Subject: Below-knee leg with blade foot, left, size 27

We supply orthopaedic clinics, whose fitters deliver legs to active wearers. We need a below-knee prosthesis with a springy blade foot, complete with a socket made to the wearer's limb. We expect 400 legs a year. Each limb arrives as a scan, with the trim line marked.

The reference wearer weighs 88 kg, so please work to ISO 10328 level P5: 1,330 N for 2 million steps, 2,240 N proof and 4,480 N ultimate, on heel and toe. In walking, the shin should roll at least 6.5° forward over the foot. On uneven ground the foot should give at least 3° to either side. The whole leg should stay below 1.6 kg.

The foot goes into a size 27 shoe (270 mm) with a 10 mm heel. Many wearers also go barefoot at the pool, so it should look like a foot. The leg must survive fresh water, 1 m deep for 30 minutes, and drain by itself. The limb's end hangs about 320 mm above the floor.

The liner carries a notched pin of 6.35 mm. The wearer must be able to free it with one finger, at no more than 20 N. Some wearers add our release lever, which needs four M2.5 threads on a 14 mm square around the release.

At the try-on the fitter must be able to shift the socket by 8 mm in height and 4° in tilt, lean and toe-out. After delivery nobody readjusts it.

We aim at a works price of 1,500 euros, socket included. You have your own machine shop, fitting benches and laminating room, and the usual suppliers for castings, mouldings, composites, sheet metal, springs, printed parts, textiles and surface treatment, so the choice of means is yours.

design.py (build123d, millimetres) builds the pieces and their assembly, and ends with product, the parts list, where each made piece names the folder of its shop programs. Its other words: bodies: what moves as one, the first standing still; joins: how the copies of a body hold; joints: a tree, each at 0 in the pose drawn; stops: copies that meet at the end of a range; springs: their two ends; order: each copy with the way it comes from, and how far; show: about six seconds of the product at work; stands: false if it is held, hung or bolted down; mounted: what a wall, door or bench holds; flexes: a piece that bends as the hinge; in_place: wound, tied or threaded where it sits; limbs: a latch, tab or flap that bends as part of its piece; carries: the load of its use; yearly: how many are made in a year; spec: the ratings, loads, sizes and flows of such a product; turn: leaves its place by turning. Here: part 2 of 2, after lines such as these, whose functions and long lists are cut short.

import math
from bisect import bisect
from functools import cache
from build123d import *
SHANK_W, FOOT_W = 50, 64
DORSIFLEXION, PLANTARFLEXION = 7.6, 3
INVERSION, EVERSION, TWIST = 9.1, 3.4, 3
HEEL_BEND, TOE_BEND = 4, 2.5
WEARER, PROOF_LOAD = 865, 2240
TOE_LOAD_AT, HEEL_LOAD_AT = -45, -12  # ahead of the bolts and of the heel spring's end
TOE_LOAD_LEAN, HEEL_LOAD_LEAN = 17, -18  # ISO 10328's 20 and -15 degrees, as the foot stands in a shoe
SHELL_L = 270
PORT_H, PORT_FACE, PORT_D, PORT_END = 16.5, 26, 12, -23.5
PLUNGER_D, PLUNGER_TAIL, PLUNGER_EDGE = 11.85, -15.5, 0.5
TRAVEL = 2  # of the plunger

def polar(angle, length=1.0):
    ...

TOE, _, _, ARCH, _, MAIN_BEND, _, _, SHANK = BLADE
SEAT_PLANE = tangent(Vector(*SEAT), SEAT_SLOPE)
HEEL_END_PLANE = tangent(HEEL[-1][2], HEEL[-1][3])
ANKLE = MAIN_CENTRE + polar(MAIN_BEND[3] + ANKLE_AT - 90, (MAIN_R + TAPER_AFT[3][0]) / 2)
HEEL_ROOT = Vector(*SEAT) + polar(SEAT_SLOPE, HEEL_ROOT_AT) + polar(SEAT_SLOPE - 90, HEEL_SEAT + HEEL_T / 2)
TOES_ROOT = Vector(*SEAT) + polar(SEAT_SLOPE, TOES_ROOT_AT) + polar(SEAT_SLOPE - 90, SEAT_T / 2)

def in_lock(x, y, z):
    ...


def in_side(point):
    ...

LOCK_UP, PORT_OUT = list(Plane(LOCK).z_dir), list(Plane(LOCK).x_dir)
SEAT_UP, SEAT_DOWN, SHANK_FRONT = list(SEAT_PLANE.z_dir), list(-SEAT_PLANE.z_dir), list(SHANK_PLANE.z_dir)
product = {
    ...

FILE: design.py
    # Nothing is driven, and there is no supply, cable or board: the wearer's weight bends the springs, and they spring back.
    # No stop ends their bending: the ranges are those of walking, and a harder step goes further
    "joints": [
        # tilt: the shin rolls forward (-) and back; lean: inversion and eversion; turn: twist of the shank.
        # There is no ball: the blade bends all along. A step on the edge of the forefoot rolls it by 9.6 degrees, as its slotted halves twist and part
        {"name": "ankle", "type": "ball", "on": "foot", "moves": "shank", "at": in_side(ANKLE), "axis": [0, 0, 1], "flexes": "Blade-1",
         "range": {"tilt": [-DORSIFLEXION, PLANTARFLEXION], "lean": [-EVERSION, INVERSION], "turn": [-TWIST, TWIST]}},
        {"name": "heel", "type": "hinge", "on": "foot", "moves": "heel", "at": in_side(HEEL_ROOT), "axis": [0, -1, 0], "range": [0, HEEL_BEND], "flexes": "Heel spring-1"},
        {"name": "release", "type": "slide", "on": "shank", "moves": "plunger", "at": in_lock(0, 0, PORT_H), "axis": list(-Vector(PORT_OUT)), "range": [0, TRAVEL]},
    ],
    "limbs": [{"name": f"{name.lower()} toe", "of": "Blade-1", "box": [[-SHELL_L, min(side, 0) * FOOT_W, 0], [TOES_ROOT.X, max(side, 0) * FOOT_W, FOOT_W]],
               "at": [TOES_ROOT.X, side * FOOT_W / 4, TOES_ROOT.Y], "axis": [0, 1, 0], "range": [0, TOE_BEND], "with": [f"{name} toe sole-1"]}
              for name, side in (("Inner", 1), ("Outer", -1))],
    "stops": [{"joint": "release", "at": at, "between": ["Plunger-1", "Stop screw-1"]} for at in (0, TRAVEL)],
    "springs": [{"copy": "Lock spring-1", "from": ["shank", in_lock(PORT_END, 0, PORT_H)], "to": ["plunger", in_lock(PLUNGER_TAIL, 0, PORT_H)]}],
    "order": [
        {"put": ["Heel spring-1"]},
        {"put": ["Sleeve nut-1", "Sleeve nut-2"], "from": SEAT_DOWN, "travel": 15},
        {"put": ["Heel pad-1"], "from": [0, 0, 1], "travel": 15},
        {"group": "blade", "steps": [
            {"put": ["Blade-1"]},
            {"put": ["Wear strip-1", "Wear strip-2"], "from": SEAT_DOWN, "travel": 15}]},
        {"put": ["@blade"], "from": SEAT_UP, "travel": 30},
        {"put": ["Washer-1", "Washer-2"], "from": SEAT_UP, "travel": 15},
        {"put": ["Heel bolt-1", "Heel bolt-2"], "from": SEAT_UP, "travel": 25},
        {"put": ["Inner toe sole-1", "Outer toe sole-1"], "from": SEAT_DOWN, "travel": 20},
        {"put": ["Heel sole-1"], "from": SEAT_DOWN, "travel": 20},
        # nylon and shank are roughened; the socket is aligned on foam spacers and bound to the shank with casting tape for the try-on,
        # and only then is the adhesive gunned in. Tape and spacers come off before the braid goes on
        {"put": ["Socket-1"], "from": SHANK_FRONT, "travel": 30},
        {"put": ["Adhesive bed-1"], "in_place": "poured"},
        # the lock, put in dry for the try-on, is out again; putty fills window and drain until the braid is cured, cut open over them and lacquered
        {"put": ["Overwrap-1"], "in_place": "wound"},
        {"group": "lock", "steps": [
            {"put": ["Lock housing-1"]},
            {"put": ["Lock spring-1"], "from": PORT_OUT, "travel": 60},
            {"put": ["Plunger-1"], "from": PORT_OUT, "travel": 55},
            {"put": ["Stop screw-1"], "from": LOCK_UP, "travel": 15}]},
        {"put": ["@lock"], "from": PORT_OUT, "travel": 70},
        {"put": ["Pin guide-1"], "from": LOCK_UP, "travel": 250},
        {"group": "shell", "steps": [
            {"put": ["Foot shell-1"]},
            # the soft block is bent, and pushed in toe first like an insole
            {"put": ["Shell sole-1"], "turn": {"at": in_side(TOE[0]), "axis": [0, -1, 0], "angle": 9}, "from": [1, 0, 0], "travel": 260}]},
        # the shell goes on toe first and is stretched over the heel with a shoehorn
        {"put": ["@shell"], "turn": {"at": in_side(TOE[0]), "axis": [0, 1, 0], "angle": 9}, "from": [-1, 0, 0], "travel": 260},
    ],
    "show": [
        {"move": {"ankle.tilt": PLANTARFLEXION, "heel": HEEL_BEND}, "seconds": 0.7},  # heel strike
        {"move": {"ankle.tilt": -DORSIFLEXION, "heel": 0, "inner toe": TOE_BEND, "outer toe": TOE_BEND}, "seconds": 1.3},  # roll over to the toes
        {"move": {"ankle.tilt": 0, "inner toe": 0, "outer toe": 0}, "seconds": 0.5},  # push off
        {"move": {"ankle.lean": INVERSION, "ankle.turn": -TWIST, "outer toe": TOE_BEND}, "seconds": 0.9},  # uneven ground
        {"move": {"ankle.lean": -EVERSION, "ankle.turn": TWIST, "outer toe": 0, "inner toe": TOE_BEND}, "seconds": 1.1},
        {"move": {"ankle.lean": 0, "ankle.turn": 0, "inner toe": 0}, "seconds": 0.5},
        {"move": {"release": TRAVEL}, "seconds": 0.5},  # the liner is let go
        {"move": {"release": 0}, "seconds": 0.5},
    ],
    "stands": False, "mounted": ["Socket-1"],
    "carries": [{"on": ["Socket-1"], "newtons": WEARER}],
    "spec": {"grams": 1450,
             # the ground pushes on forefoot and heel in turn, through shell and soles
             "loads": [{"on": "Blade-1", "newtons": PROOF_LOAD, "way": in_side(polar(90 - TOE_LOAD_LEAN)), "at": list(SEAT_PLANE.from_local_coords((TOE_LOAD_AT, 0, 0)))},
                       {"on": "Heel spring-1", "newtons": PROOF_LOAD, "way": in_side(polar(90 - HEEL_LOAD_LEAN)), "at": list(HEEL_END_PLANE.from_local_coords((HEEL_LOAD_AT, 0, 0)))}]},
}
